**Hand-over after the customer visit: breaker operating mechanism**

The customer builds gas-insulated 12 kV ring main units. Their network operators want to switch the breaker remotely, and by hand when the supply is out. They need a motor-charged operating mechanism, delivered as a complete bay: the gas tank's front wall with mechanism, gauge and control terminals. Volume: 2,000 a year.

**Duty**
- The toggles in the gas hang on a 10 mm pin, which moves 22 mm down to close. They take 25 J and push back with up to 1.5 kN.
- From closed and charged: open, close, open without recharging. Recharging takes 15 s at most.
- Supply 24 V DC, fused at 10 A. The trip must work at 70% voltage.
- By hand: their crank (17 mm hexagon, 200 mm arm) needs at most 200 N, a button at most 50 N.
- Breaker position and state of charge show at the front.
- A closed breaker can't be fired again. While the disconnector is worked, its lifter rises 15 mm; closing must then be barred by hand and electrically. Their interlock rod (6 mm pin) needs at least 28 mm of travel as the breaker closes.
- IEC 62271-100 class M1, 2,000 operations, indoors.

**Fit**
- At most 480 mm wide, 300 deep, 630 high; 40 kg.
- Gas at 0.4 bar gauge. The mechanism must come off, and the 63 mm gauge (G1/4) be changed, without losing gas.
- Their fascia takes M6 screws 385 mm apart.
- Host cables plug in: M17 two-pole supply, M23 signals. Twelve more wires wait for a later disconnector drive.

**Shop**
Our own sheet-metal, welding and machine shops, with outside foundries, forges, moulders, stampers, sinter and spring makers, gear cutters, platers and hardeners.

# The design

## What the toggles ask of the shaft

A 32 mm crank gives 2 × 32 × sin 20° = 21.9 mm in 40° of turn. Its torque peaks at 1.5 kN × 32 mm = 48 N m, so I design for 50. A 45 mm crank would need only 28°, but 68 N m.

## Two springs, one of them charged by closing

Open-close-open without recharging means that closing must also store the next opening. The opening spring is stretched 20 mm further, from about 260 to 710 N: 10 J. With 25 J for the toggles and about 3 J of friction, closing needs 38 J.

The closing spring has 6 mm wire, 30 N/mm and 690 N of preload. A 22 mm crank compresses it by 44 mm to 2.0 kN: 1.35 kN × 44 mm = 60 J. When the breaker reaches its latching angle, 8 to 9 mm of that stroke is left and about 52 J is out. The spare 14 J covers toggles that push with 1.5 kN all the way (33 J), but must otherwise be caught.

## Layout choices

| Question | Chosen | Rejected | Why |
|---|---|---|---|
| Frame | two 6 mm plates, 70 mm apart on five screwed pillars | one plate, shafts cantilevered | the 1.8 kN latch load lies at least 31 mm from either plate: 56 N m of tilt on one bearing |
| Plate thickness | 6 mm | 12 mm | adds over 4 kg, half of the mass reserve |
| Closing spring | behind the rear plate | between the plates | its 34 mm coils would run through both release shafts |
| Gear to cam shaft | pawl | key | the gear and the drive shaft would be thrown round at every closing, with energy that the toggles need |
| Charged rest | 6° past dead centre | 30° past | 0.24 kN on the latch instead of 1.1 kN |
| Shaft into the gas | two shafts with a 10 mm tongue | one shaft | removing the mechanism would open the tank |

## Charging by motor or crank

The bought gear motor gives 10 N m at 30 rpm. Stages of 26:47 and 21:49 make that 10 × 4.22 × 0.9 = 38 N m at the charging gear; the spring asks about 33. The gear makes a full turn per cycle at 7.1 rpm: 8.4 s.

A sprag clutch leaves the motor standing while the hand crank turns the drive shaft. The crank needs 33 × 21/49 = 14 N m, or 71 N at 200 mm before friction. A holding pawl stops the gear running back, and a sprag backstop holds the cam shaft.

## Letting go gently, stopping hard

In the closed position the toggles (45 N m) and the opening spring (23 N m) load a prop 38 mm from the shaft: 68 / 0.038 = 1.8 kN. The latch behind the prop rests its tail on a 16 mm half shaft, cut past its axis. The tail overlaps by about 1.2 mm and slips through after 10° of turn. The closing latch works alike. Each half shaft is turned by a button or a solenoid.

Two identical M20 shock absorbers stop the masses. One takes opening, 35 J at most; over the 11.5 mm used it is good for 41 × 11.5/12.5 = 38 J. The other takes what closing leaves over: a ramp on the flywheel-shaped spring crank drives a roller lever into it.

## Barring a wrong closing

With the breaker closed, a lock lies on a flat of the closing half shaft. When the host lifts the interlock slide by 15 mm, its keyhole grips a 5 mm tongue on the same shaft and a microswitch opens the coil's circuit. The auxiliary switch's crank also drops a flat link by about 31 mm for the interlock rod.

## Keeping the gas in

0.4 bar on the 406 × 412 mm wall is 6.7 kN. Unsupported, 3 mm sheet would reach about 0.31 × 0.04 × 406² / 9 = 230 MPa, around the yield of 304. Two welded channels cut the free span to 99 mm: 0.04 × 99² / (2 × 9) = 22 MPa. Each channel carries a strip 157 mm wide: 0.04 × 157 × 412² / 8 = 133 N m, or about 140 MPa on its own 0.95 cm³. The stub shaft stays in the tank behind two lip seals. A spring-loaded valve in the gauge's stem shuts as the gauge is unscrewed. That takes 2.7 mm: with the gauge's G1/4 straight in the stem, gas would leak along the thread for two turns. So the gauge sits in a brass adapter, M14 × 1, that unscrews with it. The adapter's O-ring seals in a smooth bore of the stem for the first 4.4 mm, 1.7 turns longer than the valve needs. The gauge is tightened in the adapter with 30 N m and the adapter in the stem with 10, so that the adapter comes loose first. The spanner must turn the adapter's hexagon, as the fascia's label also says: if the adapter is held and only the gauge turned, the valve stays open and the tank empties.

## Pieces and processes at 2,000 a year

| Pieces | Material | Process, and what it asks |
|---|---|---|
| Front and rear plate | S235, zinc | laser with fits left small, then bored |
| Tank wall and its fittings | 304 | laser, bend, turn; welded |
| Walls, rails, roof | galvanised DX51D | laser, bend |
| Pillars, posts | 11SMnPb30, C45, 42CrMo4 | turned from bar |
| Gauge adapter, valve seat and poppet | brass | turned from bar, the adapter from hexagon bar |
| Main, cam, drive and half shafts | 42CrMo4 | turned, milled, ground; reliefs at the shoulders |
| Cams, latches, pawls, main crank | 16MnCr5 | milled, case-hardened; inside corners fit the cutter |
| Gears | 42CrMo4 | turned, hobbed |
| Spring crank, rocker | 42CrMo4 plate | laser, reamed, pins riveted |
| Solenoid frames | DC01 | multi-slide, even bends |
| Buttons and limit cam; indicator discs; bobbins | POM; ABS; PBT-GF30 | moulded, with draft |

Bought: motor, bearings, clutches, absorbers, seals, gauge, switches, relays, breakers, terminals, connectors, fasteners and the fascia's warning label.

## Wiring that parts where the mechanism does

Every electric part stands on the frame, so no wire crosses a joint. Two plugs at the terminal panel and one panel socket free the mechanism's harness, once its tie on that panel is cut. Host cables meet an M17 plug and M23 sockets. The twelve waiting wires are tied over the sill and a rest on the front plate; the ties on the rest are cut before the mechanism comes off.

## Order of assembly

1. Weld the tank wall; fit seals, stub shaft and output crank.
2. Build up shafts and both plates; stand the shafts in the front plate, close with the rear plate, hook the remaining springs.
3. Fit motor, spring crank and closing strut with the crank discharged, then releases, switches and discs.
4. Bolt the mechanism to the wall with four M8 screws and lay its harness while the sides are open.
5. Fit gauge with adapter, walls, rails and roof, then the bench-wired terminal panel, the loose wires and the supply cord. Enclose the fascia's warning label.

## Check against the brief

| Target | Verdict |
|---|---|
| 22 mm on a 10 mm pin; 25 J; 1.5 kN | met by calculation: 21.9 mm; 38 J needed of 52; with 1.5 kN all the way, 33 + 13 = 46 J of 52 |
| Open-close-open | met: both springs are loaded when closed and charged |
| Recharge in 15 s | met by calculation: 8.4 s at rated speed |
| 24 V, 10 A fuse | running current met: motor 2.5 + coil 3.7 + host unit 0.5 = 6.7 A; not shown for the motor's start: its current has to be compared with the fuse's curve, and tested |
| Trip at 70% voltage | to be tested; estimate 16 N against 13 needed |
| Crank 200 N | met: 71 N before friction |
| Button 50 N | to be tested; estimate 30 N |
| Position and charge shown | met: one disc on the main shaft, one on the cam shaft |
| No second firing; closing barred at 15 mm | met by the lock, slide and switch |
| Interlock rod 28 mm | met: about 31 mm |
| M1, 2,000 operations, indoors | to be tested, also at the lowest and highest indoor temperature |
| 480 × 300 × 630 mm | met: 431 × 275 × 565 mm over screw heads and wires |
| 40 kg | met by estimate: 32 kg, and under 1 kg of wire |
| 0.4 bar | wall stress met: 22 MPa in the sheet and about 140 in the channels, of some 210 at yield; long-term tightness of the lip seals and of the adapter's O-ring to be tested |
| Mechanism off, gauge changed, gas kept | met by calculation: the split shaft lets the mechanism off, but the gauge must come off first, as it overlaps the switch bracket. The valve shuts after 2.7 mm of unscrewing, and the adapter's O-ring seals for 4.4 mm; if the spanner turns the adapter, only what it and the gauge hold is lost |
| Fascia M6 at 385 mm | met: rivet nuts in the rails |
| M17 and M23 plugs, twelve waiting wires | met |

Weak points, all still open:
- The mechanism is not mechanically trip-free: with a trip held, it closes and reopens at once. The buyer must be asked whether that will do.
- Charging torque has only 15% in hand. The motor's curve must show that this suffices at 85% voltage; otherwise the gearing must be lower.
- The closing spring runs 1.5 mm from the tank wall. Welding distortion and gas pressure can use that up, so a flatness limit for the wall has to be worked out.
- The trip coil is rated for pulses, yet a standing command feeds it until the auxiliary contact opens; a stuck breaker would overheat it. Its protection is missed: before release, a thermal cut-out in the winding must break the feed first. Its rating has to be found by test with the latch blocked, and the model that follows lacks it; until the coil cools, only the button can trip.
- The waiting wires hang free beyond their rest and stand out past the rails, so the fascia must be dished; if the buyer, who must still be asked, refuses, they must be tied back. It is also the only guard: with it off, hands can reach a charged mechanism. An inner cover must be added, which isn't in the model yet. Meanwhile each bay comes with a warning label for the fascia, enclosed loose and not in the model that follows: before its screws are undone, isolate the circuit, switch off the motor's breaker, then open, close and open, which discharges both springs.

design.py (build123d, millimetres) builds the pieces and their assembly, and ends with product, the parts list, where each made piece names the folder of its shop programs. Part 1 of 8:

FILE: design.py
"""Motor-charged spring mechanism of a ring main unit breaker, in its bay; open and discharged."""
import math

from build123d import *


# A place is (right, up) from the cam shaft; a height runs from the front plate's face toward the operator.
# Angles run anticlockwise as the operator sees them. Shafts are drawn with z as their height.


def polar(r, angle, origin=(0, 0)):
    return origin[0] + r * math.cos(math.radians(angle)), origin[1] + r * math.sin(math.radians(angle))


def turned(point, angle, origin=(0, 0)):
    """Where a point lies, of a piece that stands at origin and is turned by angle."""
    return polar(point[1], angle + 90, polar(point[0], angle, origin))


def local(point, origin, angle=0):
    return turned((point[0] - origin[0], point[1] - origin[1]), -angle)


def way(start, end):
    return math.degrees(math.atan2(end[1] - start[1], end[0] - start[0]))


def corner(a, b, opposite):
    """The angle between the sides a and b of a triangle."""
    return math.degrees(math.acos((a * a + b * b - opposite * opposite) / (2 * a * b)))


def slant(side, hypotenuse):
    return math.degrees(math.asin(side / hypotenuse))


# ---------------------------------------------------------------- sizes: bay
FLOOR = -165  # lower edge of the bay
BAY_TOP = 400
LEFT, RIGHT = -253, 162  # inner faces of the side walls
BAY_FRONT, BAY_BACK = 80, -175
WALL, SHEET = 2, 1.5
POST_WIDTH = 23
TANK, TANK_T, TANK_LIP = -136, 3, 20  # face, thickness and side flanges of the tank wall
TANK_LEFT, TANK_TOP = -244, 247
WALL_BOLTS = [(238, TANK + 12), (-100, TANK + 12)]  # up, height
STIFFENERS_X, STIFFENER = (-115, 40), (60, 25)  # middles, and width and depth, behind the tank wall
WALL_PORTS, WALL_PORT_D = [(-12, -150), (203, -150)], 32
WALL_GROMMET, GROMMET_HOLE = (-48.5, 14), 25
TOP_RAIL, BOTTOM_RAIL, SILL = (231.5, 247.5, 22), (-104.5, -81, 40), (251, 275, 22)  # lower edge, upper edge, depth
RAIL_LIP = 8  # lower flange
RAIL_NUTS_X, TOP_NUTS, BOTTOM_NUTS = (-238, 147), 239.5, -89
RIVET_HOLE, RAIL_RIVET_HOLE, RIVET_NUT_HOLE = 4.2, 3.2, 9  # for rivets 4 and 3, and rivet nuts M6
RAIL_SLOTS_X = (-184.5, -112)
RAIL_RIVETS = (72, 63)  # heights
RAIL_STRIP, STRIP_T = (-191.5, -86), 1
ROOF = TOP_RAIL[1]
ROOF_WINDOWS, ROOF_WINDOW_H, ROOF_WINDOW_R = [(-245, -205), (-197, -160)], (12, 70), 5
ROOF_RIVETS = [(ROOF + 12, -120), (ROOF + 12, -40)]
PANEL = 5  # height of the terminal panel's face
PANEL_RIVETS = [(275, PANEL - 12), (385, PANEL - 12)]
FLANGE = 20
CHANNEL_X, CHANNEL_UP, CHANNEL_SIZE = (-187, 150), -63.5, (29, 17, 2.5)
CHANNEL_STUDS = [(x, CHANNEL_UP) for x in (-167, -52, 130)]
EARTH_STUDS = [(-116, -122), (-205, 227)]  # for the host's earth conductor; for the earth wire of the terminal rail
TANK_RING = (-218, -139)
INTERLOCK, INTERLOCK_T = -110, 6  # face of the plate on which the host's disconnector mechanism and its interlock are built
INTERLOCK_BOSSES = [(-55, -145), (120, -145)]
INTERLOCK_SCREW = (-72.5, -79)
GUIDE_SCREWS = [(-36.5 + 16 * k, -83) for k in range(3)]
GAUGE, GAUGE_FACE, GAUGE_SEAT = (-164.5, 173.5), 75, 35
GAUGE_RING = 1.5  # copper ring under the gauge's shoulder
STEM_END, STEM_SPIGOT, STEM_BORE, STEM_BORE_END = 16, 16, 12, -45
GAUGE_SPIGOT, GAUGE_THREAD = 13, 11
# The gauge unscrews with its adapter, whose O-ring seals in the stem's smooth bore for the first 4.4
ADAPTER_TOP, ADAPTER_END, ADAPTER_FLATS, ADAPTER_HOLE = GAUGE_SEAT - GAUGE_RING, -6, 19, 2.5
ADAPTER_THREAD, ADAPTER_L, ADAPTER_TAP = 14, 8, 9  # M14 x 1; its length, and its depth in the stem
ADAPTER_RING, ADAPTER_RING_H = (8.3, 11.5, 2.2), -3  # O-ring 8 x 2 as squeezed: the groove's floor, the smooth bore, width; its middle
# Self-sealing valve in the stem. The adapter's nose holds it 2.7 open; it shuts as the gauge is unscrewed.
VALVE, VALVE_THREAD, VALVE_TAP, VALVE_L, VALVE_KEY = -14, 10, 9.5, 8, 4.05  # the seat's shoulder; M10 x 1; hexagon for a 4 mm key
VALVE_MOUTH, VALVE_CONE, VALVE_CHAMBER, VALVE_THROAT = 7, 60, 6.8, 4
POPPET, POPPET_NOSE, POPPET_FLATS = -26.5, 3.6, (2, 3)  # its spring face; the flats leave the adapter's bore open
POPPET_RING, POPPET_RING_H = (4, 1), 2.5
VALVE_SPRING = dict(wire=0.6, outer=6, active_coils=8, free_length=20, fitted_length=13)  # 1 N/mm, 4.5 to 7 N
VALVE_FLOOR = POPPET - VALVE_SPRING["fitted_length"]
GAUGE_SCALE, GAUGE_TICKS, GAUGE_HAND = (220, -24), 50, 95
DIAL_SEAT, DIAL_SCREWS = GAUGE_FACE - GAUGE_SEAT - 8, [turned((-16, y), GAUGE_HAND + 5) for y in (4.5, -4.5)]
G14, G14_PITCH = 13.16, 1.337  # pipe thread G1/4

# ---------------------------------------------------------------- sizes: plates and shafts
PLATE, GAP = 6, 70
REAR, REAR_BACK = -PLATE - GAP, -2 * PLATE - GAP
FRONT_X, REAR_X, PLATE_UP = (-75, 109), (-126.5, 113.5), (-50, 240)
PILLARS = [(-35.5, 225), (88, 225), (-56, -36.5), (67.5, -31.5)]
MIDDLE_PILLAR = (33.5, 99)
MOUNTS = [(-69, 221.5), (105, 181.5), (-104, -12), (83, -37)]
FASCIA_POSTS = [(-65.5, 100), (-65.5, -24.5)]
EARTH_SCREW, REAR_EARTH_SCREW = (23.5, 34.5), (-113, 138.5)  # spare: the mechanism is earthed through its mounting screws
TIE_HOLES = [(94.5, 158), (94.5, -18.5)]
TRUNK_TIE_HOLES = [(-66, 90.5), (-65.5, 84.5)]
BULLET_TIE_HOLE = (104, 103)

MODULE, PINION_TEETH, GEAR_TEETH = 2, 21, 49
MOTOR_MODULE, MOTOR_TEETH, WHEEL_TEETH = 1.5, 26, 47
BACKLASH = 0.1
CAM = (0, 0)
DRIVE_WAY, MOTOR_WAY = 9.3, 88.5
DRIVE = polar(MODULE * (PINION_TEETH + GEAR_TEETH) / 2, DRIVE_WAY)
MOTOR_SHAFT = polar(MOTOR_MODULE * (MOTOR_TEETH + WHEEL_TEETH) / 2, MOTOR_WAY, DRIVE)
MOTOR_OFFSET, MOTOR_D, MOTOR_END = 20, 64, 21
MOTOR = polar(MOTOR_OFFSET, MOTOR_WAY, MOTOR_SHAFT)
MOTOR_CAP_SCREWS = [((0, 0), MOTOR_END + 0.5), *[(polar(21.5, a), MOTOR_END - 0.5) for a in (-46, 134)]]
MOTOR_HOLES = [polar(25, a) for a in (10, 90, 170)]
MAIN, ROCKER, TRIP_LATCH = (-51, 167), (-40.5, 45.5), (-44.5, 90.5)
CLOSE_SHAFT, TRIP_SHAFT = (-3.5, 110), (1, 67)
CLOSE_LATCH, HOLD_PAWL, ANCHOR = (38, 42.5), (95.5, 43), (5.5, 225)
BEARINGS = {"6001": (12, 28, 8), "6002": (15, 32, 9), "6004": (20, 42, 12), "6005": (25, 47, 12)}
SEATS = {"6001": [TRIP_LATCH, CLOSE_SHAFT, TRIP_SHAFT], "6002": [ROCKER], "6004": [CAM, DRIVE], "6005": [MAIN]}
# Each shaft is located by its front bearing, which has C3 clearance for its two press fits. Its rear journal slides in a bearing with a snap ring
REAR_SEATS = {**SEATS, "6004": [DRIVE]}
SNAP_RINGS = {"6001": (26.7, 30.8, 0.85, 2), "6002": (30.15, 36.7, 1.1, 3), "6004": (39.75, 46.3, 1.1, 3), "6005": (44.6, 52.7, 1.1, 3)}  # ISO 464: groove, outside, thickness; the bearing stands so far inside the plate
BEARING_BACK = REAR + SNAP_RINGS["6005"][3] - BEARINGS["6005"][2]
CLUTCH, CLUTCH_RACE, LOW_KEY = (20, 47, 14), 28, (6, 4, 2.5)  # sprag clutch, and its key DIN 6885-3: width, height, depth of the seat
BACKSTOP_KEY, BACKSTOP_WAY = (3, 3, 1.5), 90  # such a clutch, keyed in the plate, is the cam shaft's rear bearing and keeps it from swinging back
BACKSTOP_KEYWAY = CLUTCH[1] / 2 + BACKSTOP_KEY[1] - BACKSTOP_KEY[2] + 0.3
TIGHT, JOURNAL, FLOATING, HOUSING, SLIP, RUN = 0.03, 0.01, 0.01, 0.02, 0.02, 0.05  # press fit, bearing seats k5, g6 and N7, keyed seat, running fit
END_PLAY = 0.2  # between a shaft's rear shoulder and its bearing
LATCH_D, ROCKER_D, SHAFT_D, MAIN_D = (BEARINGS[name][0] for name in ("6001", "6002", "6004", "6005"))  # journals; the half shafts are as the latch shaft
KEYS = {3: (3, 1.8, 1.4), 4: (4, 2.5, 1.8), 6: (6, 3.5, 2.8), 8: (7, 4, 3.3)}  # DIN 6885 by width: height, depth in shaft, depth in hub
ROOT_R = 0.5  # in the corners of hubs' keyways, of reliefs and of moulded pieces
CIRCLIPS = {10: (1, 3.3, 1.8, 1.5, 9.6), 12: (1, 3.3, 1.8, 1.7, 11.5), 20: (1.2, 4, 2.6, 2, 19), 22: (1.2, 4.2, 2.8, 2, 21), 25: (1.2, 4.4, 3, 2, 23.9)}  # DIN 471: thickness, lug, back, hole, groove
BORE_CIRCLIP = (1.75, 6.4, 4.4, 2.5, 49.5)  # DIN 472, 47

# Rear faces of what lies between and behind the plates
GEAR_H, GEAR_W = -25.9, 12.8
PAWL_H, PAWL_T = -31, 5
CHARGING_CAM_H, CAM_H, CAM_T = -36, -60, 10
CLOSE_LATCH_H, TRIP_LATCH_H, ROCKER_H, HOLD_PAWL_H, LEVER_T = -45, -39.5, -68.5, -68, 8
RATCHET_H, WHEEL_H, MOTOR_PINION_H, CRANK_H = -69, -105.5, -105.5, -96
SHAFT_END, OUTPUT_END, OUTPUT_H, OUTPUT_T = 46, -178, -174, 20
DRIVE_END, HEXAGON, HEXAGON_L, HALF_SHAFT_END = 42, 17, 16, 36  # the hexagon takes the hand crank
PINION_W, WHEEL_W, MOTOR_PINION_W, GEAR_BUSH = 12.5, 9, 12, (22, 25, 12)
CLUTCH_H = WHEEL_H + WHEEL_W - CLUTCH[2]
HUB_D, CRANK_D, MAIN_HUB_D, CENTRE_D, UNDERCUT = 22, 20, 28, 4, (0.6, 1.5)
# Keyways: seat, width, length, middle. The crank's runs out at the shaft's end and takes a square-ended key.
DRIVE_KEYS, CAM_KEYS = [(HUB_D, 6, 14, h) for h in (-21, -61)], [(HUB_D, 6, 14, h) for h in (-33.5, -52.5)]
CRANK_KEY, MAIN_KEY, OUTPUT_KEY = (CRANK_D, 6, 22, CRANK_H + 2), (MAIN_HUB_D, 8, 20, CAM_H + 5), (HUB_D, 6, 18, OUTPUT_H + OUTPUT_T / 2)
MOTOR_KEY = (12, 4, 10, MOTOR_PINION_H + MOTOR_PINION_W / 2)
# The motor wheel's clutch and the backstop have square-ended keys as long as their rings: 150 MPa at the spring's largest torque
CLUTCH_KEYS = [(SHAFT_D, LOW_KEY[0], CLUTCH[2] + LOW_KEY[0] + run_out, h + (CLUTCH[2] - run_out) / 2, LOW_KEY[2]) for h, run_out in ((CLUTCH_H, 4), (BEARING_BACK, 0))]
# Seats of the pins
NECK_PIN, ROLLER_PIN, CAM_ROLLER_PIN, CRANK_PIN_SEAT, OPENING_PIN_SEAT, SWITCH_PIN_SEAT, RIVET_SINK = 4, 7, 9, 14, 10, 8, 1.2
ANCHOR_SEAT, PAWL_PILLAR_SEAT, LATCH_PIVOT_SEAT, SPRING_POST_SEAT, TRIP_STOP_SEAT, MOTOR_SEAT = 18, 11, 9, 6, 7, 20
PIN_PLAY, PIN_HEAD, LOOP_PLAY = 0.3, 1.5, 0.5  # end play under a pin's head, and of a spring's loop in its groove
ROLLER_BORE, PIVOT_D, ROCKER_BORE, LATCH_BORE = 8, 10, 18, 14
ROLLER_NEEDLES, EYE_NEEDLES, RACE = (10, 14, 10), (12, 18, 12), 0.01  # drawn cups HK1010 and HK1212, on hardened pins h6
ROLLER_CUP_SEAT, EYE_CUP_SEAT = ROLLER_NEEDLES[1] - HOUSING, EYE_NEEDLES[1] - HOUSING  # N6

# ---------------------------------------------------------------- sizes: charging
CHARGED = 186  # turn of the cam shaft from discharged: 6 degrees past dead centre
CRANK_R, CRANK_WAY = 22, way(ANCHOR, CAM)
FLYWHEEL_R = 56  # the crank is a flywheel: it carries the cam through the heavy end of the stroke
CRANK_PIN = polar(CRANK_R, CRANK_WAY)
CLOSING_SPRING_H, OPENING_SPRING_H = -117.5, -26.5
# Up to the latching angle it gives 52 J: 10 for the opening spring, 25 for the host (35 at 50 N m throughout), 3 for friction
CLOSING_SPRING = dict(wire=6, outer=34, active_coils=20, free_length=225, fitted_length=202)  # pressed: 30 N/mm, 690 to 2015 N, 60 J; 20 short of solid
EYE_FLANGE, EYE_SEAT, EYE_END = 12, 16, 40  # from the crank pin
EYE_HEAD, STRUT_D, STRUT_ROD, STRUT_ROD_SEAT = 28, 21, (12, 100), 18  # the strut carries the spring
GUIDE_FLATS, GUIDE_THREAD, GUIDE_VENT, GUIDE_L, GUIDE_BORE = (10, 11), (20, 36), (4, 79), 158, (12.1, 80)  # from the anchor: width or diameter, and length
SPRING_NUT = (32, 6)  # DIN 981 KM 4; a turn changes the closing energy by 1.2 J
NUTS_FACE = math.dist(CRANK_PIN, ANCHOR) - EYE_SEAT - CLOSING_SPRING["fitted_length"]
OPENING_SPRING = dict(wire=5, outer=31, active_coils=16, free_length=130, groove=11, mouth=13)  # 23 N/mm, 260 to 710 N, 10 J; 910 MPa in the hooks
RETURN_SPRING = dict(wire=0.8, outer=7, active_coils=22, free_length=31, groove=2.8)  # 0.8 N/mm, from 5 N
LATCH_SPRING = dict(wire=1.1, outer=7, active_coils=15, free_length=30, groove=2.8)  # 4.8 N/mm, 27 to 52 N
TRIP_SPRING = dict(wire=1.3, outer=9, active_coils=14, free_length=33, groove=2.8)  # 4.6 N/mm, 33 to 72 N: the prop drops in within 2 ms
RETURN_SPAN, TRIP_SPAN = 34, 36  # between the pins of each return spring and latch spring, and of the trip spring
PAWL_WAY, PAWL_R, PAWL_LIFT = -130, 38, 18.5
PAWL = polar(PAWL_R, PAWL_WAY)
PAWL_NOSE, PAWL_NOSE_R, PAWL_LUG = polar(27.5, PAWL_WAY + 26), 2, polar(37, PAWL_WAY + 35)
PAWL_ANCHOR = polar(41, PAWL_WAY + 35 + corner(37, 41, RETURN_SPAN))
CHARGING_CAM_R = 29
LIFTER, LIFTER_D = (CLOSE_LATCH_H + LEVER_T + 0.1, GEAR_H - 0.6), 18
RATCHET_TEETH, RATCHET_TIP, RATCHET_ROOT, RATCHET_WAY = 18, 22, 17.5, -16
RATCHET_ROOT_R, RATCHET_HOOK = 1.6, 2  # the root lies so many degrees behind the tip, so that the load draws the pawl in
HOLD_LUG = polar(12, -90, HOLD_PAWL)
HOLD_ANCHOR = polar(RETURN_SPAN, 163, HOLD_LUG)

# ---------------------------------------------------------------- sizes: closing linkage
CAM_BASE, CAM_PEAK, CAM_NOSE, CAM_WAY = 18, 46, 24.5, 103
CAM_CREST, CAM_LET_DOWN = 9, 1.5  # the nose runs on for so many degrees; then a ramp falls so far, and sets the main crank down on the prop
CAM_DROP, CAM_DROP_WAY = 5, 80  # the ramp ends at this face, which frees the roller
CAM_HOLES, CAM_HOLE_D = [(-7, 35), (-17, 17)], 6.6  # hold the closing cam while its face is cut
CAM_ROLLER_R, ROLLER_R, ROLLER_W = 10, 7, 10
ROCKER_ARM = 66
ROCKER_WAY = way(ROCKER, CAM) + corner(ROCKER_ARM, math.dist(ROCKER, CAM), CAM_BASE + CAM_ROLLER_R)
ROCKER_SWING = way(ROCKER, CAM) + corner(ROCKER_ARM, math.dist(ROCKER, CAM), CAM_PEAK + CAM_ROLLER_R) - ROCKER_WAY
CAM_ROLLER = polar(ROCKER_ARM, ROCKER_WAY, ROCKER)
STROKE, OVERTRAVEL, OVERRUN = 40, 1.2, 2  # the main shaft closes clockwise; the overtravel lets the prop drop in, and a stop ends the overrun
PUSH_ARM = math.dist(ROCKER, MAIN) * math.sin(math.radians((STROKE + OVERTRAVEL) / 2)) / math.sin(math.radians((STROKE + OVERTRAVEL + ROCKER_SWING) / 2))
PUSH_ROLLER = polar(PUSH_ARM, way(ROCKER, MAIN) - ROCKER_SWING / 2, ROCKER)
ROCKER_LUG = polar(24, ROCKER_WAY, ROCKER)
ROCKER_ANCHOR = polar(RETURN_SPAN, -108, ROCKER_LUG)
OPENING_PIN, OPENING_ANCHOR = polar(32, -12, MAIN), PILLARS[1]
# Buffer and closing damper are the same self-compensating shock absorber, good for 38 J over the stroke that is used
ABSORBER_D, ABSORBER_PITCH, ABSORBER_L, ABSORBER_ROD, ABSORBER_CAP, ABSORBER_NUT = 20, 1.5, 79, 6.3, (15, 7), (24, 6)
ABSORBER_THREAD, ABSORBER_AXIS = (3, 71), 17  # from the body's front end; from the rear plate
BUFFER_OUT, BUFFER_IN = 22.5, 11.5  # the free rod stands out so far, and is pushed in so far
# Opening frees 10 J of the spring and at most the host's 25 J. The lug strikes a hardened tappet, whose rim lands in the block.
BUFFER_LUG_R, BUFFER_WAY, BUFFER_ARM, BUFFER_H = 8.5, 50, 33.5, REAR + ABSORBER_AXIS  # when closed, the lug lets the rocker's roller fall back past it
BUFFER = turned((local(OPENING_PIN, MAIN, BUFFER_WAY)[0] + BUFFER_LUG_R, -BUFFER_ARM), BUFFER_WAY, MAIN)  # middle of the tappet's face
TAPPET_D, TAPPET_L, TAPPET_BORE, TAPPET_CROWN, TAPPET_ROOT, TAPPET_PIN = 25, 30, 20.5, 4, 0.8, 14
CROSS_PIN = (3, 16)  # spring pin of the tappet and of the limit cam
TAPPET_SLOT = (TAPPET_D, 4, BUFFER_IN + CROSS_PIN[0], -TAPPET_PIN - BUFFER_IN / 2, 3)  # as a keyway, through the wall
BUFFER_BLOCK, BUFFER_SCREWS, BUFFER_DOWELS, BUFFER_TAP = (45, -27, 16, 32), [(7, -20), (38, -20)], [(37, -10), (37, 10)], 13  # length, sides, height
DOWEL_D, DOWEL_L, DOWEL_DEPTHS = 6, 12, (7, 8)  # two take each absorber's thrust; reamed and drilled so deep in its block
STOP_LUG_R, STOP_ARM = 7, 32
STOP_LUG = polar(STOP_ARM, BUFFER_WAY - slant(local(MAIN, BUFFER, BUFFER_WAY)[1] - BUFFER_BLOCK[2] - STOP_LUG_R, STOP_ARM) + STROKE + OVERRUN, MAIN)
SWITCH_R, SWITCH_WAY, SWITCH_TIP, SWITCH_TAIL = 42, 183.5, 6, 7
SWITCH_PIN = polar(SWITCH_R, SWITCH_WAY, MAIN)

# ---------------------------------------------------------------- sizes: closing damper
# Once the prop is free to drop in, a ramp on the flywheel's rim drives a roller lever into the damper. It takes the 10 to 21 J
# that closing leaves over, so that the cam shaft comes to rest within 10 degrees of dead centre, with its spring discharged.
DAMPER_WAY, DAMPER_ARM, DAMPER_ARM_W = 137, 45, 15
DAMPER_NOSE_R, DAMPER_NOSE_OUT = 10, 1  # the nose stands out past the roller toward the damper, and back from it toward the flywheel
DAMPER_SWING = 2 * slant(BUFFER_IN / 2, DAMPER_ARM)
DAMPER_ROLLER = polar(FLYWHEEL_R + CAM_ROLLER_R, 140)
DAMPER_PIVOT = polar(DAMPER_ARM, DAMPER_WAY + 90 + DAMPER_SWING / 2, DAMPER_ROLLER)
DAMPER_H, DAMPER_LEVER_H = REAR_BACK - ABSORBER_AXIS, CRANK_H - PIN_PLAY / 2 - LEVER_T
DAMPER_BUSH, DAMPER_COLLAR, DAMPER_THREAD = (PIVOT_D, 15, 20), 4, (8, 11)  # the long bush takes the moment of the overhung roller
DAMPER_BUSH_H = REAR_BACK - DAMPER_COLLAR - 0.1 - DAMPER_BUSH[2]
DAMPER_NOSE = polar(DAMPER_NOSE_OUT, DAMPER_WAY, DAMPER_ROLLER)
DAMPER = polar(DAMPER_NOSE_R, DAMPER_WAY, DAMPER_NOSE)  # middle of the cap's face
DAMPER_SEAT = polar(BUFFER_OUT - BUFFER_IN + ABSORBER_THREAD[0], DAMPER_WAY, DAMPER)  # the block's front face
DAMPER_BLOCK, DAMPER_SCREWS, DAMPER_DOWELS = (25, -22.5, 22.5, 32), [(6, -16), (6, 16)], [(18, -10), (18, 10)]
FLYWHEEL_LOW = FLYWHEEL_R - BUFFER_IN
FLYWHEEL_FALL, FLYWHEEL_RISE = (140, 175), (312, 354)  # turns of the cam shaft; the rod runs out before the spring is latched
BLOCK_SCREWS = [[turned(p, a, place) for p in screws] for screws, a, place in ((BUFFER_SCREWS, BUFFER_WAY, BUFFER), (DAMPER_SCREWS, DAMPER_WAY, DAMPER_SEAT))]
BLOCK_DOWELS = [[turned(p, a, place) for p in dowels] for dowels, a, place in ((BUFFER_DOWELS, BUFFER_WAY, BUFFER), (DAMPER_DOWELS, DAMPER_WAY, DAMPER_SEAT))]

# ---------------------------------------------------------------- sizes: closing interlock
# While its disconnector or earthing switch is being worked, the host lifts a slide behind the rear plate by its foot. The slide's keyhole
# then grips a tongue on the closing half shaft, and its tab lets go of a switch in the closing circuit.
SLIDE_T, SLIDE_TRAVEL, SLIDE_EYE, SLIDE_PLAY = 2.5, 15, 18, 0.3
SLIDE_TONGUE, SLIDE_TONGUE_ENDS = 5, (REAR_BACK + 0.5, REAR_BACK - 4)
SLIDE_GUIDES, SLIDE_SLEEVE = [(19, 103), (48, -38)], (4.2, 6, 3)
SLIDE_FOOT = (41, 55, -68, 24)  # its sides, underside and reach
SLIDE_LUG, SLIDE_RETURN_H = (-20, 118), REAR_BACK - 6.2
SLIDE_ANCHOR = polar(RETURN_SPAN, -90, SLIDE_LUG)
PERMIT, PERMIT_SIZE, PERMIT_HOLES = (45.7, 138), (27.8, 15.9, 10.3), [(-11.1, 5.15), (11.1, -5.15)]  # microswitch V3
PERMIT_BUTTON, PERMIT_PRESSED, PERMIT_TRAVEL = (6.3, 10.75), 1.8, 2.2  # it snaps over after 1.2
PERMIT_TAB_L, PERMIT_TAB_T, PERMIT_TABS = 8, 0.5, [((-9, -PERMIT_SIZE[1] / 2), -90), *[((PERMIT_SIZE[0] / 2, y), 0) for y in (-1.5, 4.5)]]  # common, NO, NC
PERMIT_H, PERMIT_TAPS = REAR + PERMIT_SIZE[2] / 2, [turned(p, 0, PERMIT) for p in PERMIT_HOLES]
PERMIT_SADDLE, PERMIT_SADDLE_WAY = (96, 132), -55  # where its pigtail is tied, and the way that it leaves
SLIDE_TAB, SLIDE_TAB_W = polar(PERMIT_PRESSED, -90, turned(PERMIT_BUTTON, 0, PERMIT)), 12  # middle of its underside; it reaches through the plate

# ---------------------------------------------------------------- sizes: output in the gas
# The stub shaft stays in the tank with its own bearings and seals. The main shaft's tongue plugs into it, and its rear bearing centres in the housing's mouth.
TONGUE, TONGUE_ROOT, TONGUE_END, COUPLING_D = 10, BEARING_BACK - 1, -98, 32
SEAL_HOUSING, HOUSING_SPIGOT, HOUSING_D = (OUTPUT_H + OUTPUT_T + 1, REAR_BACK - 0.3), 48, 56
STUB_BEARING_H, SEAL_D, SEAL_W, SEAL_FLOOR, STUB_BUSH = -117, 40, 7, -134, (25, 28, 15)
STUB_SHOULDER = STUB_BEARING_H + BEARINGS["6005"][2]
SEAL_RETAINER = (37, 46.9, 1.5)  # shim ring between the bearing and its shoulder
OUTPUT_R, OUTPUT_WAY = 32, STROKE / 2  # 22 of travel at up to 1560 N; the host's toggles pass 25 J to its interrupters
OUTPUT_PIN = polar(OUTPUT_R, OUTPUT_WAY, MAIN)
OUTPUT_LINK_L, OUTPUT_LINK_W, OUTPUT_LINK_T, OUTPUT_LINK_WAY = 200, 18, 10, -90
OUTPUT_MIDDLE, FORK_W, FORK_FLOOR = OUTPUT_H + OUTPUT_T / 2, OUTPUT_LINK_T + 0.4, 16
OUTPUT_GUIDES = [turned((150, side * (OUTPUT_LINK_W / 2 + ROLLER_R + play)), OUTPUT_LINK_WAY, OUTPUT_PIN) for side, play in ((1, 0.1), (-1, 0.4))]
GUIDE_BOSS_H = OUTPUT_MIDDLE + (ROLLER_W + PIN_PLAY) / 2

# ---------------------------------------------------------------- sizes: latches
NOTCH_W, NOTCH_R = LEVER_T + 2, 0.5
HALF_R, HALF_RELIEF, HALF_FLAT = 8, 3, 37.5  # the flat lies behind the axis and leans into the tail's way: 1.2 to 1.4 of overlap; its edge rides on the returning tail's bevel
TAIL_W, LATCH_WEB = 4.75, 6
STOP_POST_D, STOP_TIP = 10, 6  # the closing latch's stop is shifted in its screw's hole until the tail clears the half shaft by 0.2
PIVOT_FOOT_D, STOP_FOOT_D, LATCH_FEET_H = 25, 15, -11  # the closing latch's pivot and stop stand on wide feet, which take the moment of its blows
PIVOT_WAIST, PIVOT_ROOT_R = 11.5, 1.5
STOP_R = 21
STOP_CHARGED = polar(STOP_R, way(CAM, CLOSE_LATCH) - 90 + slant(STOP_R, math.dist(CAM, CLOSE_LATCH)))
STOP_ROLLER = turned(STOP_CHARGED, -CHARGED)
NOSE_R, NOSE_THROW = 5, 16  # the thrust passes so many degrees off the pivot, and throws the latch out with seven times its spring's torque
CLOSE_NOSE = polar(ROLLER_R + NOSE_R, way(STOP_CHARGED, CLOSE_LATCH) - NOSE_THROW, STOP_CHARGED)
CLOSE_REACH, TRIP_REACH = math.dist(CLOSE_LATCH, CLOSE_SHAFT), math.dist(TRIP_LATCH, TRIP_SHAFT)
CLOSE_TAIL = way(CLOSE_LATCH, CLOSE_SHAFT) - slant(HALF_R + 0.2, CLOSE_REACH)
TRIP_TAIL = way(TRIP_LATCH, TRIP_SHAFT) - slant(HALF_R + 0.4, TRIP_REACH)
CLOSE_STOP = turned((23.3, -TAIL_W - STOP_TIP / 2), CLOSE_TAIL, CLOSE_LATCH)
CLOSE_LUG = polar(RETURN_SPAN, CLOSE_TAIL + 11.5, CLOSE_STOP)
# The trip latch resets behind its half shaft while the breaker is open; in closing only its light prop moves, and drops under the main crank's roller.
# At 70 N m the prop carries 1840 N, which pass 3 mm outside the latch's shaft: 95 N on the half shaft. As the cam's ramp sets the load down, it peaks at 4 kN at most.
CATCH_R = 38
CATCH_WAY = way(MAIN, TRIP_LATCH) - 90 + slant(CATCH_R, math.dist(MAIN, TRIP_LATCH))
CATCH, CATCH_ROLLER = (polar(CATCH_R, CATCH_WAY + turn, MAIN) for turn in (0, STROKE))  # the roller when closed, and when open
PROP = polar(18, way(TRIP_LATCH, CATCH) + 7, TRIP_LATCH)
PROP_L, PROP_WAY, PROP_H, PROP_SWING = math.dist(PROP, CATCH) - CAM_ROLLER_R, way(PROP, CATCH), TRIP_LATCH_H - LEVER_T - PIN_PLAY / 2, 18
PROP_FACE, HEEL_SEAT = (-5, 7), LATCH_BORE - 0.1  # its end is an arc about its pin, between these angles; its heel rests on the latch shaft
TRIP_STOP_R, TRIP_STOP_WAY, TRIP_SWING, STOP_SLEEVE = 27, 104, 12, (STOP_TIP, 10, LEVER_T)  # a padded post in a slot ends the latch's swing both ways
TRIP_STOP = polar(TRIP_STOP_R, TRIP_STOP_WAY, TRIP_LATCH)
TRIP_ANCHOR = (-11.5, 83)
TRIP_LUG = polar(28, way(TRIP_LATCH, TRIP_ANCHOR) + corner(28, math.dist(TRIP_LATCH, TRIP_ANCHOR), TRIP_SPAN), TRIP_LATCH)
# The close lock hangs loose on the main shaft. Its nose lies on a flat of the closing half shaft, until the switch pin lifts it in the last degrees of opening.
LOCK_T, LOCK_SEAT, LOCK_FLAT, LOCK_LIFT, LOCK_EAR = 5, 37, 4, 5, 6
LOCK_H = CAM_H - LOCK_T - PIN_PLAY / 2
LOCK_WAY = way(MAIN, CLOSE_SHAFT) + slant(math.sqrt(HALF_R ** 2 - LOCK_FLAT ** 2), math.dist(MAIN, CLOSE_SHAFT))  # locked; the flat's edge thrusts straight at the main shaft
LOCK_EAR_WAY = SWITCH_WAY + slant(SWITCH_TAIL / 2 + LOCK_EAR, SWITCH_R)
LOCK_LUG = polar(28, LOCK_EAR_WAY, MAIN)
LOCK_ANCHOR = polar(RETURN_SPAN, 118, LOCK_LUG)
CLOSE_RETURN_H, TRIP_RETURN_H, REAR_RETURN_H, LOCK_RETURN_H = CLOSE_LATCH_H - 4, TRIP_LATCH_H + 4.5, REAR + 3.75, REAR + 5

# ---------------------------------------------------------------- sizes: releases
CLOSE_WAY, TRIP_WAY = 130, 3  # of the push plates
RELEASES = [(CLOSE_SHAFT, CLOSE_WAY), (TRIP_SHAFT, TRIP_WAY)]
CLOSE_NOTCH, TRIP_NOTCH = [(h + LEVER_T / 2, way(shaft, latch) - a - HALF_FLAT) for h, latch, (shaft, a) in zip((CLOSE_LATCH_H, TRIP_LATCH_H), (CLOSE_LATCH, TRIP_LATCH), RELEASES)]  # middle, way
LOCK_NOTCH = (LOCK_H + LOCK_T / 2, LOCK_WAY + 180 - CLOSE_WAY)
RELEASE_H, RELEASE_TURN = 21, 26
PUSH_FLAT, PUSH_T, PUSH_W = 3, 3, 12
STRIKER_D, STRIKER, STRIKER_FLATS = 21, (19, 35), (19, 5)  # its ends, from the half shaft; width and length of its flats
RELEASE_SPRING = dict(wire=1, mean=14.4, low=8.4, high=14.2, turns=4, leg=36, bend=1.2, preload=70)  # whole turns; degrees: 65 to 88 N mm
RESET_SPRING = dict(RELEASE_SPRING, wire=1.2, bend=1.5, preload=90)  # 170 to 220 N mm: it turns the trip half shaft home under the loaded tail
PUSH_STOP, SPRING_HOOK = (22, -PUSH_FLAT - PUSH_T - 4.25), 14
STOP_SCREWS = [turned(p, a, shaft) for shaft, a in RELEASES for p in (PUSH_STOP, turned((26.4, 4.25 - PUSH_FLAT), RELEASE_TURN))]
BUTTON_OFFSET = 21.7
BUTTONS = [turned((-BUTTON_OFFSET, -23), CLOSE_WAY, CLOSE_SHAFT), turned((-BUTTON_OFFSET, -31.3), TRIP_WAY, TRIP_SHAFT)]
BUTTON_D, BUTTON_CONE, BUTTON_FACE, BUTTON_TRAVEL = 35, (24.5, 36), 50, 15
BUTTON_WALL, BUTTON_LID, CAP_D, CAP_H = 2.2, BUTTON_FACE - 2.5, 24, 8.5
BUTTON_THREAD, BUTTON_PITCH, BUTTON_SPIGOT = 18, 1, 5  # the cap screws onto the lid's spigot, M18 x 1
BUTTON_POST, BUTTON_POST_HEAD, BUTTON_GUIDE = 35, 5.5, 6.6  # shoulder screw 8 x 35, and the radius that guides its head
BUTTON_SPRING = dict(wire=0.8, outer=10.6, active_coils=8, free_length=38, fitted_length=27)  # 0.55 N/mm, 6 to 14 N
SOLENOIDS = [((9.5, 164), CLOSE_WAY), ((36, 28), 0)]  # middle of the front wall, turn; the plunger strikes along y
SOLENOID_W, SOLENOID_L, SOLENOID_H, SOLENOID_T = 40, 64, 40, 2
SOLENOID_SCREWS = [(13.5, -51), (-11.5, -71)]
KEYHOLE, KEYHOLE_D = (11.5, -43), 10.5  # the screw under the coil is only slackened, with a spanner from the side
# Depths along the plunger's axis run back from the front wall's face
SOLENOID_STROKE, POLE_FACE, PLUNGER_L, PLUNGER_D, CORE_D = 26, 4.5, 30, 12, 16.5
PAD_BORE, PAD_T = 6.5, 1  # a pad at each end of the stroke takes the blow, and keeps the plunger from clinging to the iron
PLUNGER_FRONT, PLUNGER_PIN = POLE_FACE + PAD_T + SOLENOID_STROKE, 55
PADS = (POLE_FACE, PLUNGER_FRONT + PLUNGER_L)
POLE_NOSE, POLE_SPIGOT, POLE_RIM, SLEEVE_FLANGE = -2.5, 8, 10, 18.5
SLEEVE_MOUTH = PLUNGER_FRONT + 2  # the plunger stands out of the sleeve, so that the flux pulls it from rest
ROD_D, ROD_ENDS, ROD_THREAD, ROD_BUSH, PIN_D = 4, (-14, 105), 13, (5.5, 4), 1.5
ROD_CLEAR, ROD_PLAY, PLUNGER_BORE = 4.5, 0.08, PLUNGER_D + 0.5
ROD_RINGS, ROD_RING = [75 + 7 * k for k in range(4)], (3.7, 0.5)  # the stroke is read by them
ROD_BUSHES = (POLE_FACE - ROD_BUSH[1], SOLENOID_L - 1)
CAP_DEPTHS, CAP_FLATS = (-17, -5), 7
CAPS_SET = (3.5, 0)  # the closing solenoid's cap is screwed out so far, so that both turn their half shafts alike
WINDING, COIL_BORE, COIL_D, COIL_TAPE, LEAD_Y, LEAD_HOLE = (4, 56), 19, 30, 0.2, 13, 1.4
FREE_TRAVEL, STRUCK = 17.5, 15.5  # the plunger flies so far, then turns the half shaft to this angle; the latch is free at 10 degrees
END_PLATE, END_PLATE_T = 58, 3  # its front face and thickness
BOBBIN_BLOCK = (17, -16, 15.2, 17.5)  # half width, lower edge, underside and top of the bridge over the end plate
BOBBIN_SLOT, BOBBIN_WAIST, BOBBIN_APRON = (END_PLATE - 0.1, END_PLATE + END_PLATE_T + 0.5), 30, 3  # the apron behind the end plate reaches down so far
COIL = dict(turns=960, wire=0.5, volts=24, amps=3.7)  # 6.5 ohm, pulse duty
PLUNGER_SPRING = dict(wire=0.4, outer=6, active_coils=22, free_length=52, fitted_length=40)  # 0.07 N/mm, 0.8 to 2.6 N
POSTS_X, POST_Y, POST_FACE = (-8.5, 8.5), 10, SOLENOID_L + 3  # on the bobbin, for the coil's tabs
POST_HALF = [(2.2, -2.2, 2), (2.2, 3.9, 0.8), (4.5, 3.9, 0.6), (4.5, 5.5, 0.6)]  # corners of half its T section, about the screw
TAB_W, TAB_T, TAB_HOLE, TAB_CHAMFER = 6.3, 0.8, (1.65, 4), 1  # DIN 46244 tab 6.3 x 0.8; the detent's hole and its distance from the tip
TAB_L, TAB_PITCH, TAB_SCREW, TAB_EYE, TAB_PILOT = 9.1, 9, (2.2, 6.5), 2.4, 1.9

# ---------------------------------------------------------------- sizes: switches and indicators
DISC_D, DISC_HUB, STUB_D, STUB_FLAT = 41, 5, 12, 5
AUX, AUX_SIZE, AUX_STUD, BRACKET_T = (-105.5, 182.5), (45, 59, 57), 22.5, 3
AUX_SCREWS = [(-62, 206), (-69, 192)]
TIE_LUG, TIE_LUG_SIZE, TIE_SLOT = (-146, 172), (8, 16), (3.5, 6)  # middle of the bar that the trunk is tied to, on the switch's bracket
AUX_TABS = [(-11, -1, 45), (23, -1, 45), (-11, 1, 45), (8, 1, 45), (-11, 1, 22), (-11, 1, 11)]  # x, side, height; the last pair reports the breaker's position
AUX_TAB_FOOT, AUX_TURN = AUX_SIZE[1] / 2 - 5, 78
AUX_CRANK_H = -10
LINK_PIN, LINK_WAY, LINK_H, LINK_JOG = polar(25, 142, AUX), -82, -12.5, 22
LINK_L, LINK_W, LINK_NECK, LINK_T, LINK_EYE = 242, 15, 191, 2, 6.2
LINK_KNEES, LINK_BEND_R = (123, 150), 8
LINK_WAIST, LINK_WAIST_ENDS = 10, (25, 71, 93)  # narrow between the first two, full width again at the last
LINK_FINGER, LINK_FINGER_WAY, LINK_FINGER_W = (186, -13), -41, 5  # middle of its tip
BEAD_ENDS, BEAD_R, BEAD_DEPTH = (117, 159), 2.5, 1
LINK_TONGUE, LINK_GUIDE_D = (5, 17), 6  # edges of the offset end that runs between two guides
LINK_END_EYE = (LINK_L - 6, sum(LINK_TONGUE) / 2)  # takes the 6 mm pin of the host's interlock rod
LINK_GUIDES = [turned((229, y), LINK_WAY, LINK_PIN) for y in (LINK_TONGUE[0] - LINK_GUIDE_D / 2 - 0.15, LINK_TONGUE[1] + LINK_GUIDE_D / 2 + 0.4)]
LIMIT, LIMIT_WAY, LIMIT_T, LIMIT_TRAVEL = (-31.5, -0.5), 15, 22, 3
LIMIT_HOLES = [(0, 14.2), (0, -14.2)]
LIMIT_CONTACTS = [(-18, 20, 20), (-6.5, 23, 20), (-18, 20, 9)]  # x, half length, height: motor, closing coil, and the signal in the rear deck
LIMIT_TABS = [(x, side * y, h) for side in (1, -1) for x, y, h in LIMIT_CONTACTS]
LIMIT_SCREWS = [(-24, -31), (-24.5, 22.5)]
LIMIT_CAM_R, LIMIT_TUBE_R, LIMIT_TUBE, LIMIT_RIM, LIMIT_PIN_H = 15, 8.2, (4, SHAFT_END - 5), (9, 19), 26  # a spring pin fixes the cam without play
# The switch snaps over after 1.5 of its travel, as the spring pulls the shaft from dead centre onto the latch; the lobe's flank lifts 0.3 a degree.
# With the spring latched, the bracket is shifted on its screws until the plunger is in by 2.3
LIMIT_SWITCHES, LIMIT_PRETRAVEL, LIMIT_NOSE_R = 182.5, 1.5, 2
LOBE_R, LOBE_PRESSURE, LOBE_DWELL, LOBE_FALL = 17.5, 35, 12, 20  # radius; angles
LIMIT_AXIS = local(CAM, LIMIT, LIMIT_WAY)
LIMIT_NOSE = LIMIT_AXIS[0] - math.sqrt((LIMIT_CAM_R + LIMIT_NOSE_R) ** 2 - LIMIT_AXIS[1] ** 2)
LIMIT_PRESSED = polar(LIMIT_NOSE - LIMIT_PRETRAVEL, LIMIT_WAY, LIMIT)
LOBE_WAY = LIMIT_WAY + 180 + LOBE_PRESSURE - LIMIT_SWITCHES  # the flank faces this way
LOBE_FLANK = local(LIMIT_PRESSED, CAM, LOBE_WAY + LIMIT_SWITCHES)[0] - LIMIT_NOSE_R  # and lies so far from the axis
SOLENOID_FEET = [turned(p, a, place) for place, a in SOLENOIDS for p in SOLENOID_SCREWS]
LIMIT_TAPS = [turned(p, LIMIT_WAY, LIMIT) for p in LIMIT_HOLES]
AUX_STUDS, AUX_SQUARE, LINK_PIN_SEAT = [(AUX[0], AUX[1] + s * AUX_STUD) for s in (1, -1)], 6.05, 5

# ---------------------------------------------------------------- sizes: holes of the plates, by thread or diameter
# The loose bundle is tied in four strands on the sill, and on a rest behind it that keeps it off the indicator and the closing release
STRANDS, STRAND_WIRES, STRAND_PITCH = (9.4, 9.4, 8, 8), 6, 10  # their diameters, from the lower edge
REST, REST_WAY, REST_H, REST_BAR, REST_SLOT = (-3.5, 167), -27, 52, (13, 40), (5, 3)  # middle of the rest's bar; bar and tie slots along and across the bundle
REST_WEB, REST_TOE, REST_SIDES, REST_HOLES = -12, -27, (-5, 13), [(-22, -0.5), (-22, 8.5)]
REST_TAPS = [turned(p, REST_WAY, REST) for p in REST_HOLES]

FRONT_TAPS = {6: [EARTH_SCREW, *LIMIT_SCREWS, *BUTTONS], 5: [*STOP_SCREWS, *AUX_SCREWS, *SOLENOID_FEET], 4: REST_TAPS}
FRONT_DRILLED = {5.5: [CLOSE_STOP, MIDDLE_PILLAR], 4: [*TRUNK_TIE_HOLES, BULLET_TIE_HOLE, *LIMIT_TAPS, (-65.5, -43.5)]}
FRONT_REAMED = {ANCHOR_SEAT: [ANCHOR], PAWL_PILLAR_SEAT: [HOLD_PAWL], LATCH_PIVOT_SEAT: [CLOSE_LATCH], SPRING_POST_SEAT: [TRIP_ANCHOR], TRIP_STOP_SEAT: [TRIP_STOP]}
REAR_DRILLED = {5.5: [MIDDLE_PILLAR, *LINK_GUIDES, *[turned(p, 0, MOTOR) for p in MOTOR_HOLES]], NECK_PIN: [ROCKER_ANCHOR, HOLD_ANCHOR, LOCK_ANCHOR, SLIDE_ANCHOR]}
REAR_REAMED = {MOTOR_SEAT: [MOTOR_SHAFT], ANCHOR_SEAT: [ANCHOR], PIVOT_D: [HOLD_PAWL, DAMPER_PIVOT], DOWEL_D: BLOCK_DOWELS[0] + BLOCK_DOWELS[1]}
REAR_TAPS = {5: [REAR_EARTH_SCREW], 4: [*SLIDE_GUIDES, PERMIT_SADDLE], 3: PERMIT_TAPS}
PILLAR_HOLE, PILLAR_SINK = 9, (15, 3)  # counterbore for DIN 6912 M8
REAR_WINDOW = [(-93, 135), (-111, 48), (-101, 48), (-80, 135)]
INTERLOCK_TAPS = [INTERLOCK_SCREW, *GUIDE_SCREWS]

# ---------------------------------------------------------------- sizes: wiring
DIN_X, DIN_UP, DIN_SCREWS_X = (-248, 142), 335, [-215 + 100 * k for k in range(4)]
DIN_FOOT, DIN_PORT = PANEL + 7.5 - 5.5, 23
PORT_H = DIN_FOOT + DIN_PORT
# Devices on the rail: width, height, depth, height of the nose, depth of the shoulders, wire ports
TERMINAL, RELAY, BREAKER = (5.2, 47.7, 42, 33.4, 31.5, [0]), (22.5, 75, 62, 45, 44, [-7.5, -2.5, 2.5, 7.5]), (35.6, 85, 68, 45, 44, [-9, 9])
PLUG_PITCH, PLUG_T, PLUG_IN, SIGNAL_POLES, POWER_POLES = 5.08, 15, 8, 4, 6  # pluggable terminal blocks 5.08, where the mechanism's harness parts from the panel
SIGNAL_HEADER, POWER_HEADER = [(PLUG_PITCH * poles + 2, *TERMINAL[1:5], [PLUG_PITCH * (k - (poles - 1) / 2) for k in range(poles)]) for poles in (SIGNAL_POLES, POWER_POLES)]
# From the left: the earth terminal, the field terminals, both headers, the supply terminals
TERMINAL_PITCH, TERMINAL_FACE, TERMINALS, FIELD_TERMINALS, EARTH_X = TERMINAL[0], TERMINAL[2] + 5.5, 32, 24, -235
SIGNAL_X = EARTH_X + TERMINAL_PITCH * (FIELD_TERMINALS + 0.5) + SIGNAL_HEADER[0] / 2
POWER_X = SIGNAL_X + (SIGNAL_HEADER[0] + POWER_HEADER[0]) / 2
SUPPLY_X = POWER_X + (POWER_HEADER[0] + TERMINAL_PITCH) / 2
MINUS_BRIDGE, PLUS_BRIDGE, BRIDGE_PIN = (25, 4), (29, 2), (2.4, 12)  # first terminal and poles of the plug-in bridges; diameter and length of their pins
BREAKER_X, TOGGLE_H, TOGGLE_THROW, END_STOP_W, END_STOP_SEAT = 104, 69, 60, 8, 24
MOTOR_BREAKER_X = BREAKER_X - BREAKER[0]
RELAYS_X = [MOTOR_BREAKER_X - BREAKER[0] / 2 - RELAY[0] * k for k in (1.5, 0.5)]  # closing, trip
END_STOPS_X = (EARTH_X - (TERMINAL_PITCH + END_STOP_W) / 2, SUPPLY_X + TERMINAL_PITCH * (TERMINALS - FIELD_TERMINALS - 0.5) + END_STOP_W / 2, RELAYS_X[0] - (RELAY[0] + END_STOP_W) / 2, BREAKER_X + (BREAKER[0] + END_STOP_W) / 2)
DUCT_W, DUCT_DEPTH, DUCT_FLOOR, DUCT_WALL, DUCT_SLOT, DUCT_PITCH = 25, 40, 2, 1.2, 8, 12.5  # slotted wiring duct 25 x 40
DUCT_NECK, DUCT_BARB = (35.5, 37), 0.5  # the groove that its cover snaps into
UPPER_DUCT, LOWER_DUCT = (-242.5, -5, BAY_TOP - DUCT_W / 2 - 1), (-53.5, 121.5, ROOF + SHEET + DUCT_W / 2 + 1.5)  # ends and middle
DUCT_RIVETS = [(x, up) for left, right, up in (UPPER_DUCT, LOWER_DUCT) for x in (left + 25, right - 25)]
MODULES = [((109, 170.5), 93), ((110, -22), 90)]  # middle and way; sleeved: the motor's rectifier with the closing coil's suppressor; the trip coil's suppressor
MODULE_W, MODULE_T, RECTIFIER_L, SUPPRESSOR_L = 21, 15, 78, 60
BULLETS, BULLET_H, BULLET_D, BULLET_WAIST, BULLET_L = [(107, 101), (113.5, 109)], 3, 5.8, 4.4, 22
WIRE_D, LEAD_D, CORD_D = 3.2, 2.4, 6.9
BOW_D, TRUNK_D, RUN_D, BRANCH_D, LOOM_D = 13.4, 12.1, 9.3, 8.2, 12.9  # over the spiral wrap
TRUNK_TIED, TRUNK_TIE_WAY, RUN_TIED = 17, 12, (111.5, -13)  # the trunk lies so far from its tie's hole; right and height of the run behind the modules
INLINE, INLINE_H = (110, 62), -34  # the plug pair of the interlock switch, at the open side between the plates
MARKER_D, MARKER_BORE, MARKER_L, MARKER_GAP, MARKER_START, MARKER_ARC = 5.2, 4.2, 22, 0.7, 2.5, 19
MARKERS = {0: "Marker", 20: "Bowed marker", 45: "Curved marker", 135: "Hooked marker"}  # by their bend
CLIP_L, CRIMP_L, WIDE_SLEEVE_L, YELLOW_SLEEVE_L, RECEPTACLE_L = 8.5, 9, 11, 14, 8
SADDLE, SADDLE_FLOOR, SADDLE_TUNNEL = (15, 11, 8.5), 2, (5, 5.2, 7)  # tie saddle: across, along, high; its tunnel's width, floor and roof
PANEL_SADDLE = (-135, 268)
SILL_SADDLES = [*[(-180 + 16 * k, BAY_FRONT - 12) for k in range(4)], (109, BAY_FRONT - SADDLE[1] / 2)]  # right, height; four for the loose bundle, one for the cord
LEFT_SADDLES, RIGHT_SADDLE = [(238, -85), (238, -5)], (-50, 14)  # up, height
P_CLIP_W, P_CLIP_T = 10, 1
TRUNK_CLIP_REACH, CORD_CLIP, CORD_CLIP_REACH = 17.5, (354, 40), 10.5  # from the lower fascia post's screw to the trunk; up and height of the cord clip's screw, and from there to the cord
# Each line to the host ends in a panel socket with a cable clamp, which goes into its hole from the wired side
SOCKET_THREAD, SOCKET_HOLE, SOCKET_BODY, SOCKET_BACK, SOCKET_NOSE = 20, 20.2, 14, 22, 16
LOOM_SOCKET = (-212, -80)  # right, height; in the roof
SOCKET_REACH, SOCKET_BRACKET_W, SOCKET_FLANGE, SOCKET_FIXINGS = 25, 32, 16, [(-9, 9), (9, 9)]  # the fixings aside and behind the bracket's face
SOCKETS_UP, BRANCH_X, FIELD_X, INLET = FLOOR + SOCKET_NOSE, -88, 85, (-144, 16)  # the inlet's up and height
LOOM_RIVETS = [(SOCKETS_UP + behind, LOOM_SOCKET[1] + aside) for aside, behind in SOCKET_FIXINGS]
INLET_RIVETS = [(INLET[0] + aside, INLET[1] + behind) for aside, behind in SOCKET_FIXINGS]
SOCKET_TAPS = [(x + aside, SOCKETS_UP + behind) for x in (BRANCH_X, FIELD_X) for aside, behind in SOCKET_FIXINGS]

# Standard fasteners by thread: head diameter and height, socket or width across flats
CAP_HEADS = {4: (7, 4, 3), 5: (8.5, 5, 4), 6: (10, 6, 5), 8: (13, 8, 6)}
LOW_HEADS = {8: (13, 5, 6)}  # DIN 6912
THREADS = {3: (0.5, 2.5), 4: (0.7, 3.3), 5: (0.8, 4.2), 6: (1, 5), 8: (1.25, 6.8), 10: (1, 9), G14: (G14_PITCH, 11.8), 14: (1, 13), 20: (1, 19)}  # pitch, tap drill
DRILL_POINT, DRAFT = 140, 0.6
PAN_HEADS = {2: (4, 1.6), 3: (5.6, 2.4), 4: (8, 3.1)}
NUTS = {5: (8, 4.7), 6: (10, 5.2), 8: (13, 6.8)}
WASHERS = {4: (4.3, 9, 0.8), 5: (5.3, 10, 1), 6: (6.4, 12, 1.6), 8: (8.4, 16, 1.6)}
UP = (Align.CENTER, Align.CENTER, Align.MIN)
CUT = Mode.SUBTRACT


# ================================================================ features
def profile(*points):
    """Half section (radius, z) to revolve."""
    with BuildSketch(Plane.XZ) as half:
        with BuildLine():
            Polyline(*points, close=True)
        make_face()
    return half.sketch


def stepped(start, *steps, bore=0, edge=0.5):
    """Half section of a turned piece: from z = start, (diameter, to z) for each step; both ends chamfered."""
    rise = math.copysign(edge, steps[-1][1] - start)
    points, z = [], start
    for d, end in steps:
        points += [(d / 2, z), (d / 2, end)]
        z = end
    if edge:
        points = [(points[0][0] - edge, start), (points[0][0], start + rise), *points[1:-1], (points[-1][0], z - rise), (points[-1][0] - edge, z)]
    return profile((bore / 2, start), *points, (bore / 2, z))


def outline(*points, mode=Mode.ADD):
    """Polygon in the open sketch; a third number rounds that corner."""
    with BuildSketch() as shape:
        with BuildLine():
            Polyline(*[p[:2] for p in points], close=True)
        make_face()
        for p in points:
            if len(p) > 2:
                fillet(shape.vertices().sort_by_distance((p[0], p[1], 0))[0], p[2])
    face = shape.sketch.face()
    add(face if face.normal_at().Z > 0 else -face, mode=mode)


def pane(x0, x1, y0, y1, radius=0, mode=Mode.ADD):
    with Locations(((x0 + x1) / 2, (y0 + y1) / 2)):
        if radius:
            RectangleRounded(abs(x1 - x0), abs(y1 - y0), radius, mode=mode)
        else:
            Rectangle(abs(x1 - x0), abs(y1 - y0), mode=mode)


def arm(*bosses, mode=Mode.ADD):
    """Circles (centre, radius) in the open sketch, each joined to the next by its tangents."""
    for (a, ra), (b, rb) in zip(bosses, bosses[1:]):
        along, side = way(a, b), 90 - slant(ra - rb, math.dist(a, b))
        with BuildSketch() as web:
            with BuildLine():
                Line(polar(ra, along - side, a), polar(rb, along - side, b))
                ThreePointArc(polar(rb, along - side, b), polar(rb, along, b), polar(rb, along + side, b))
                Line(polar(rb, along + side, b), polar(ra, along + side, a))
                ThreePointArc(polar(ra, along + side, a), polar(-ra, along, a), polar(ra, along - side, a))
            make_face()
        add(web.sketch, mode=mode)


def holes(d, *places):
    with Locations(*places):
        Circle(d / 2, mode=CUT)
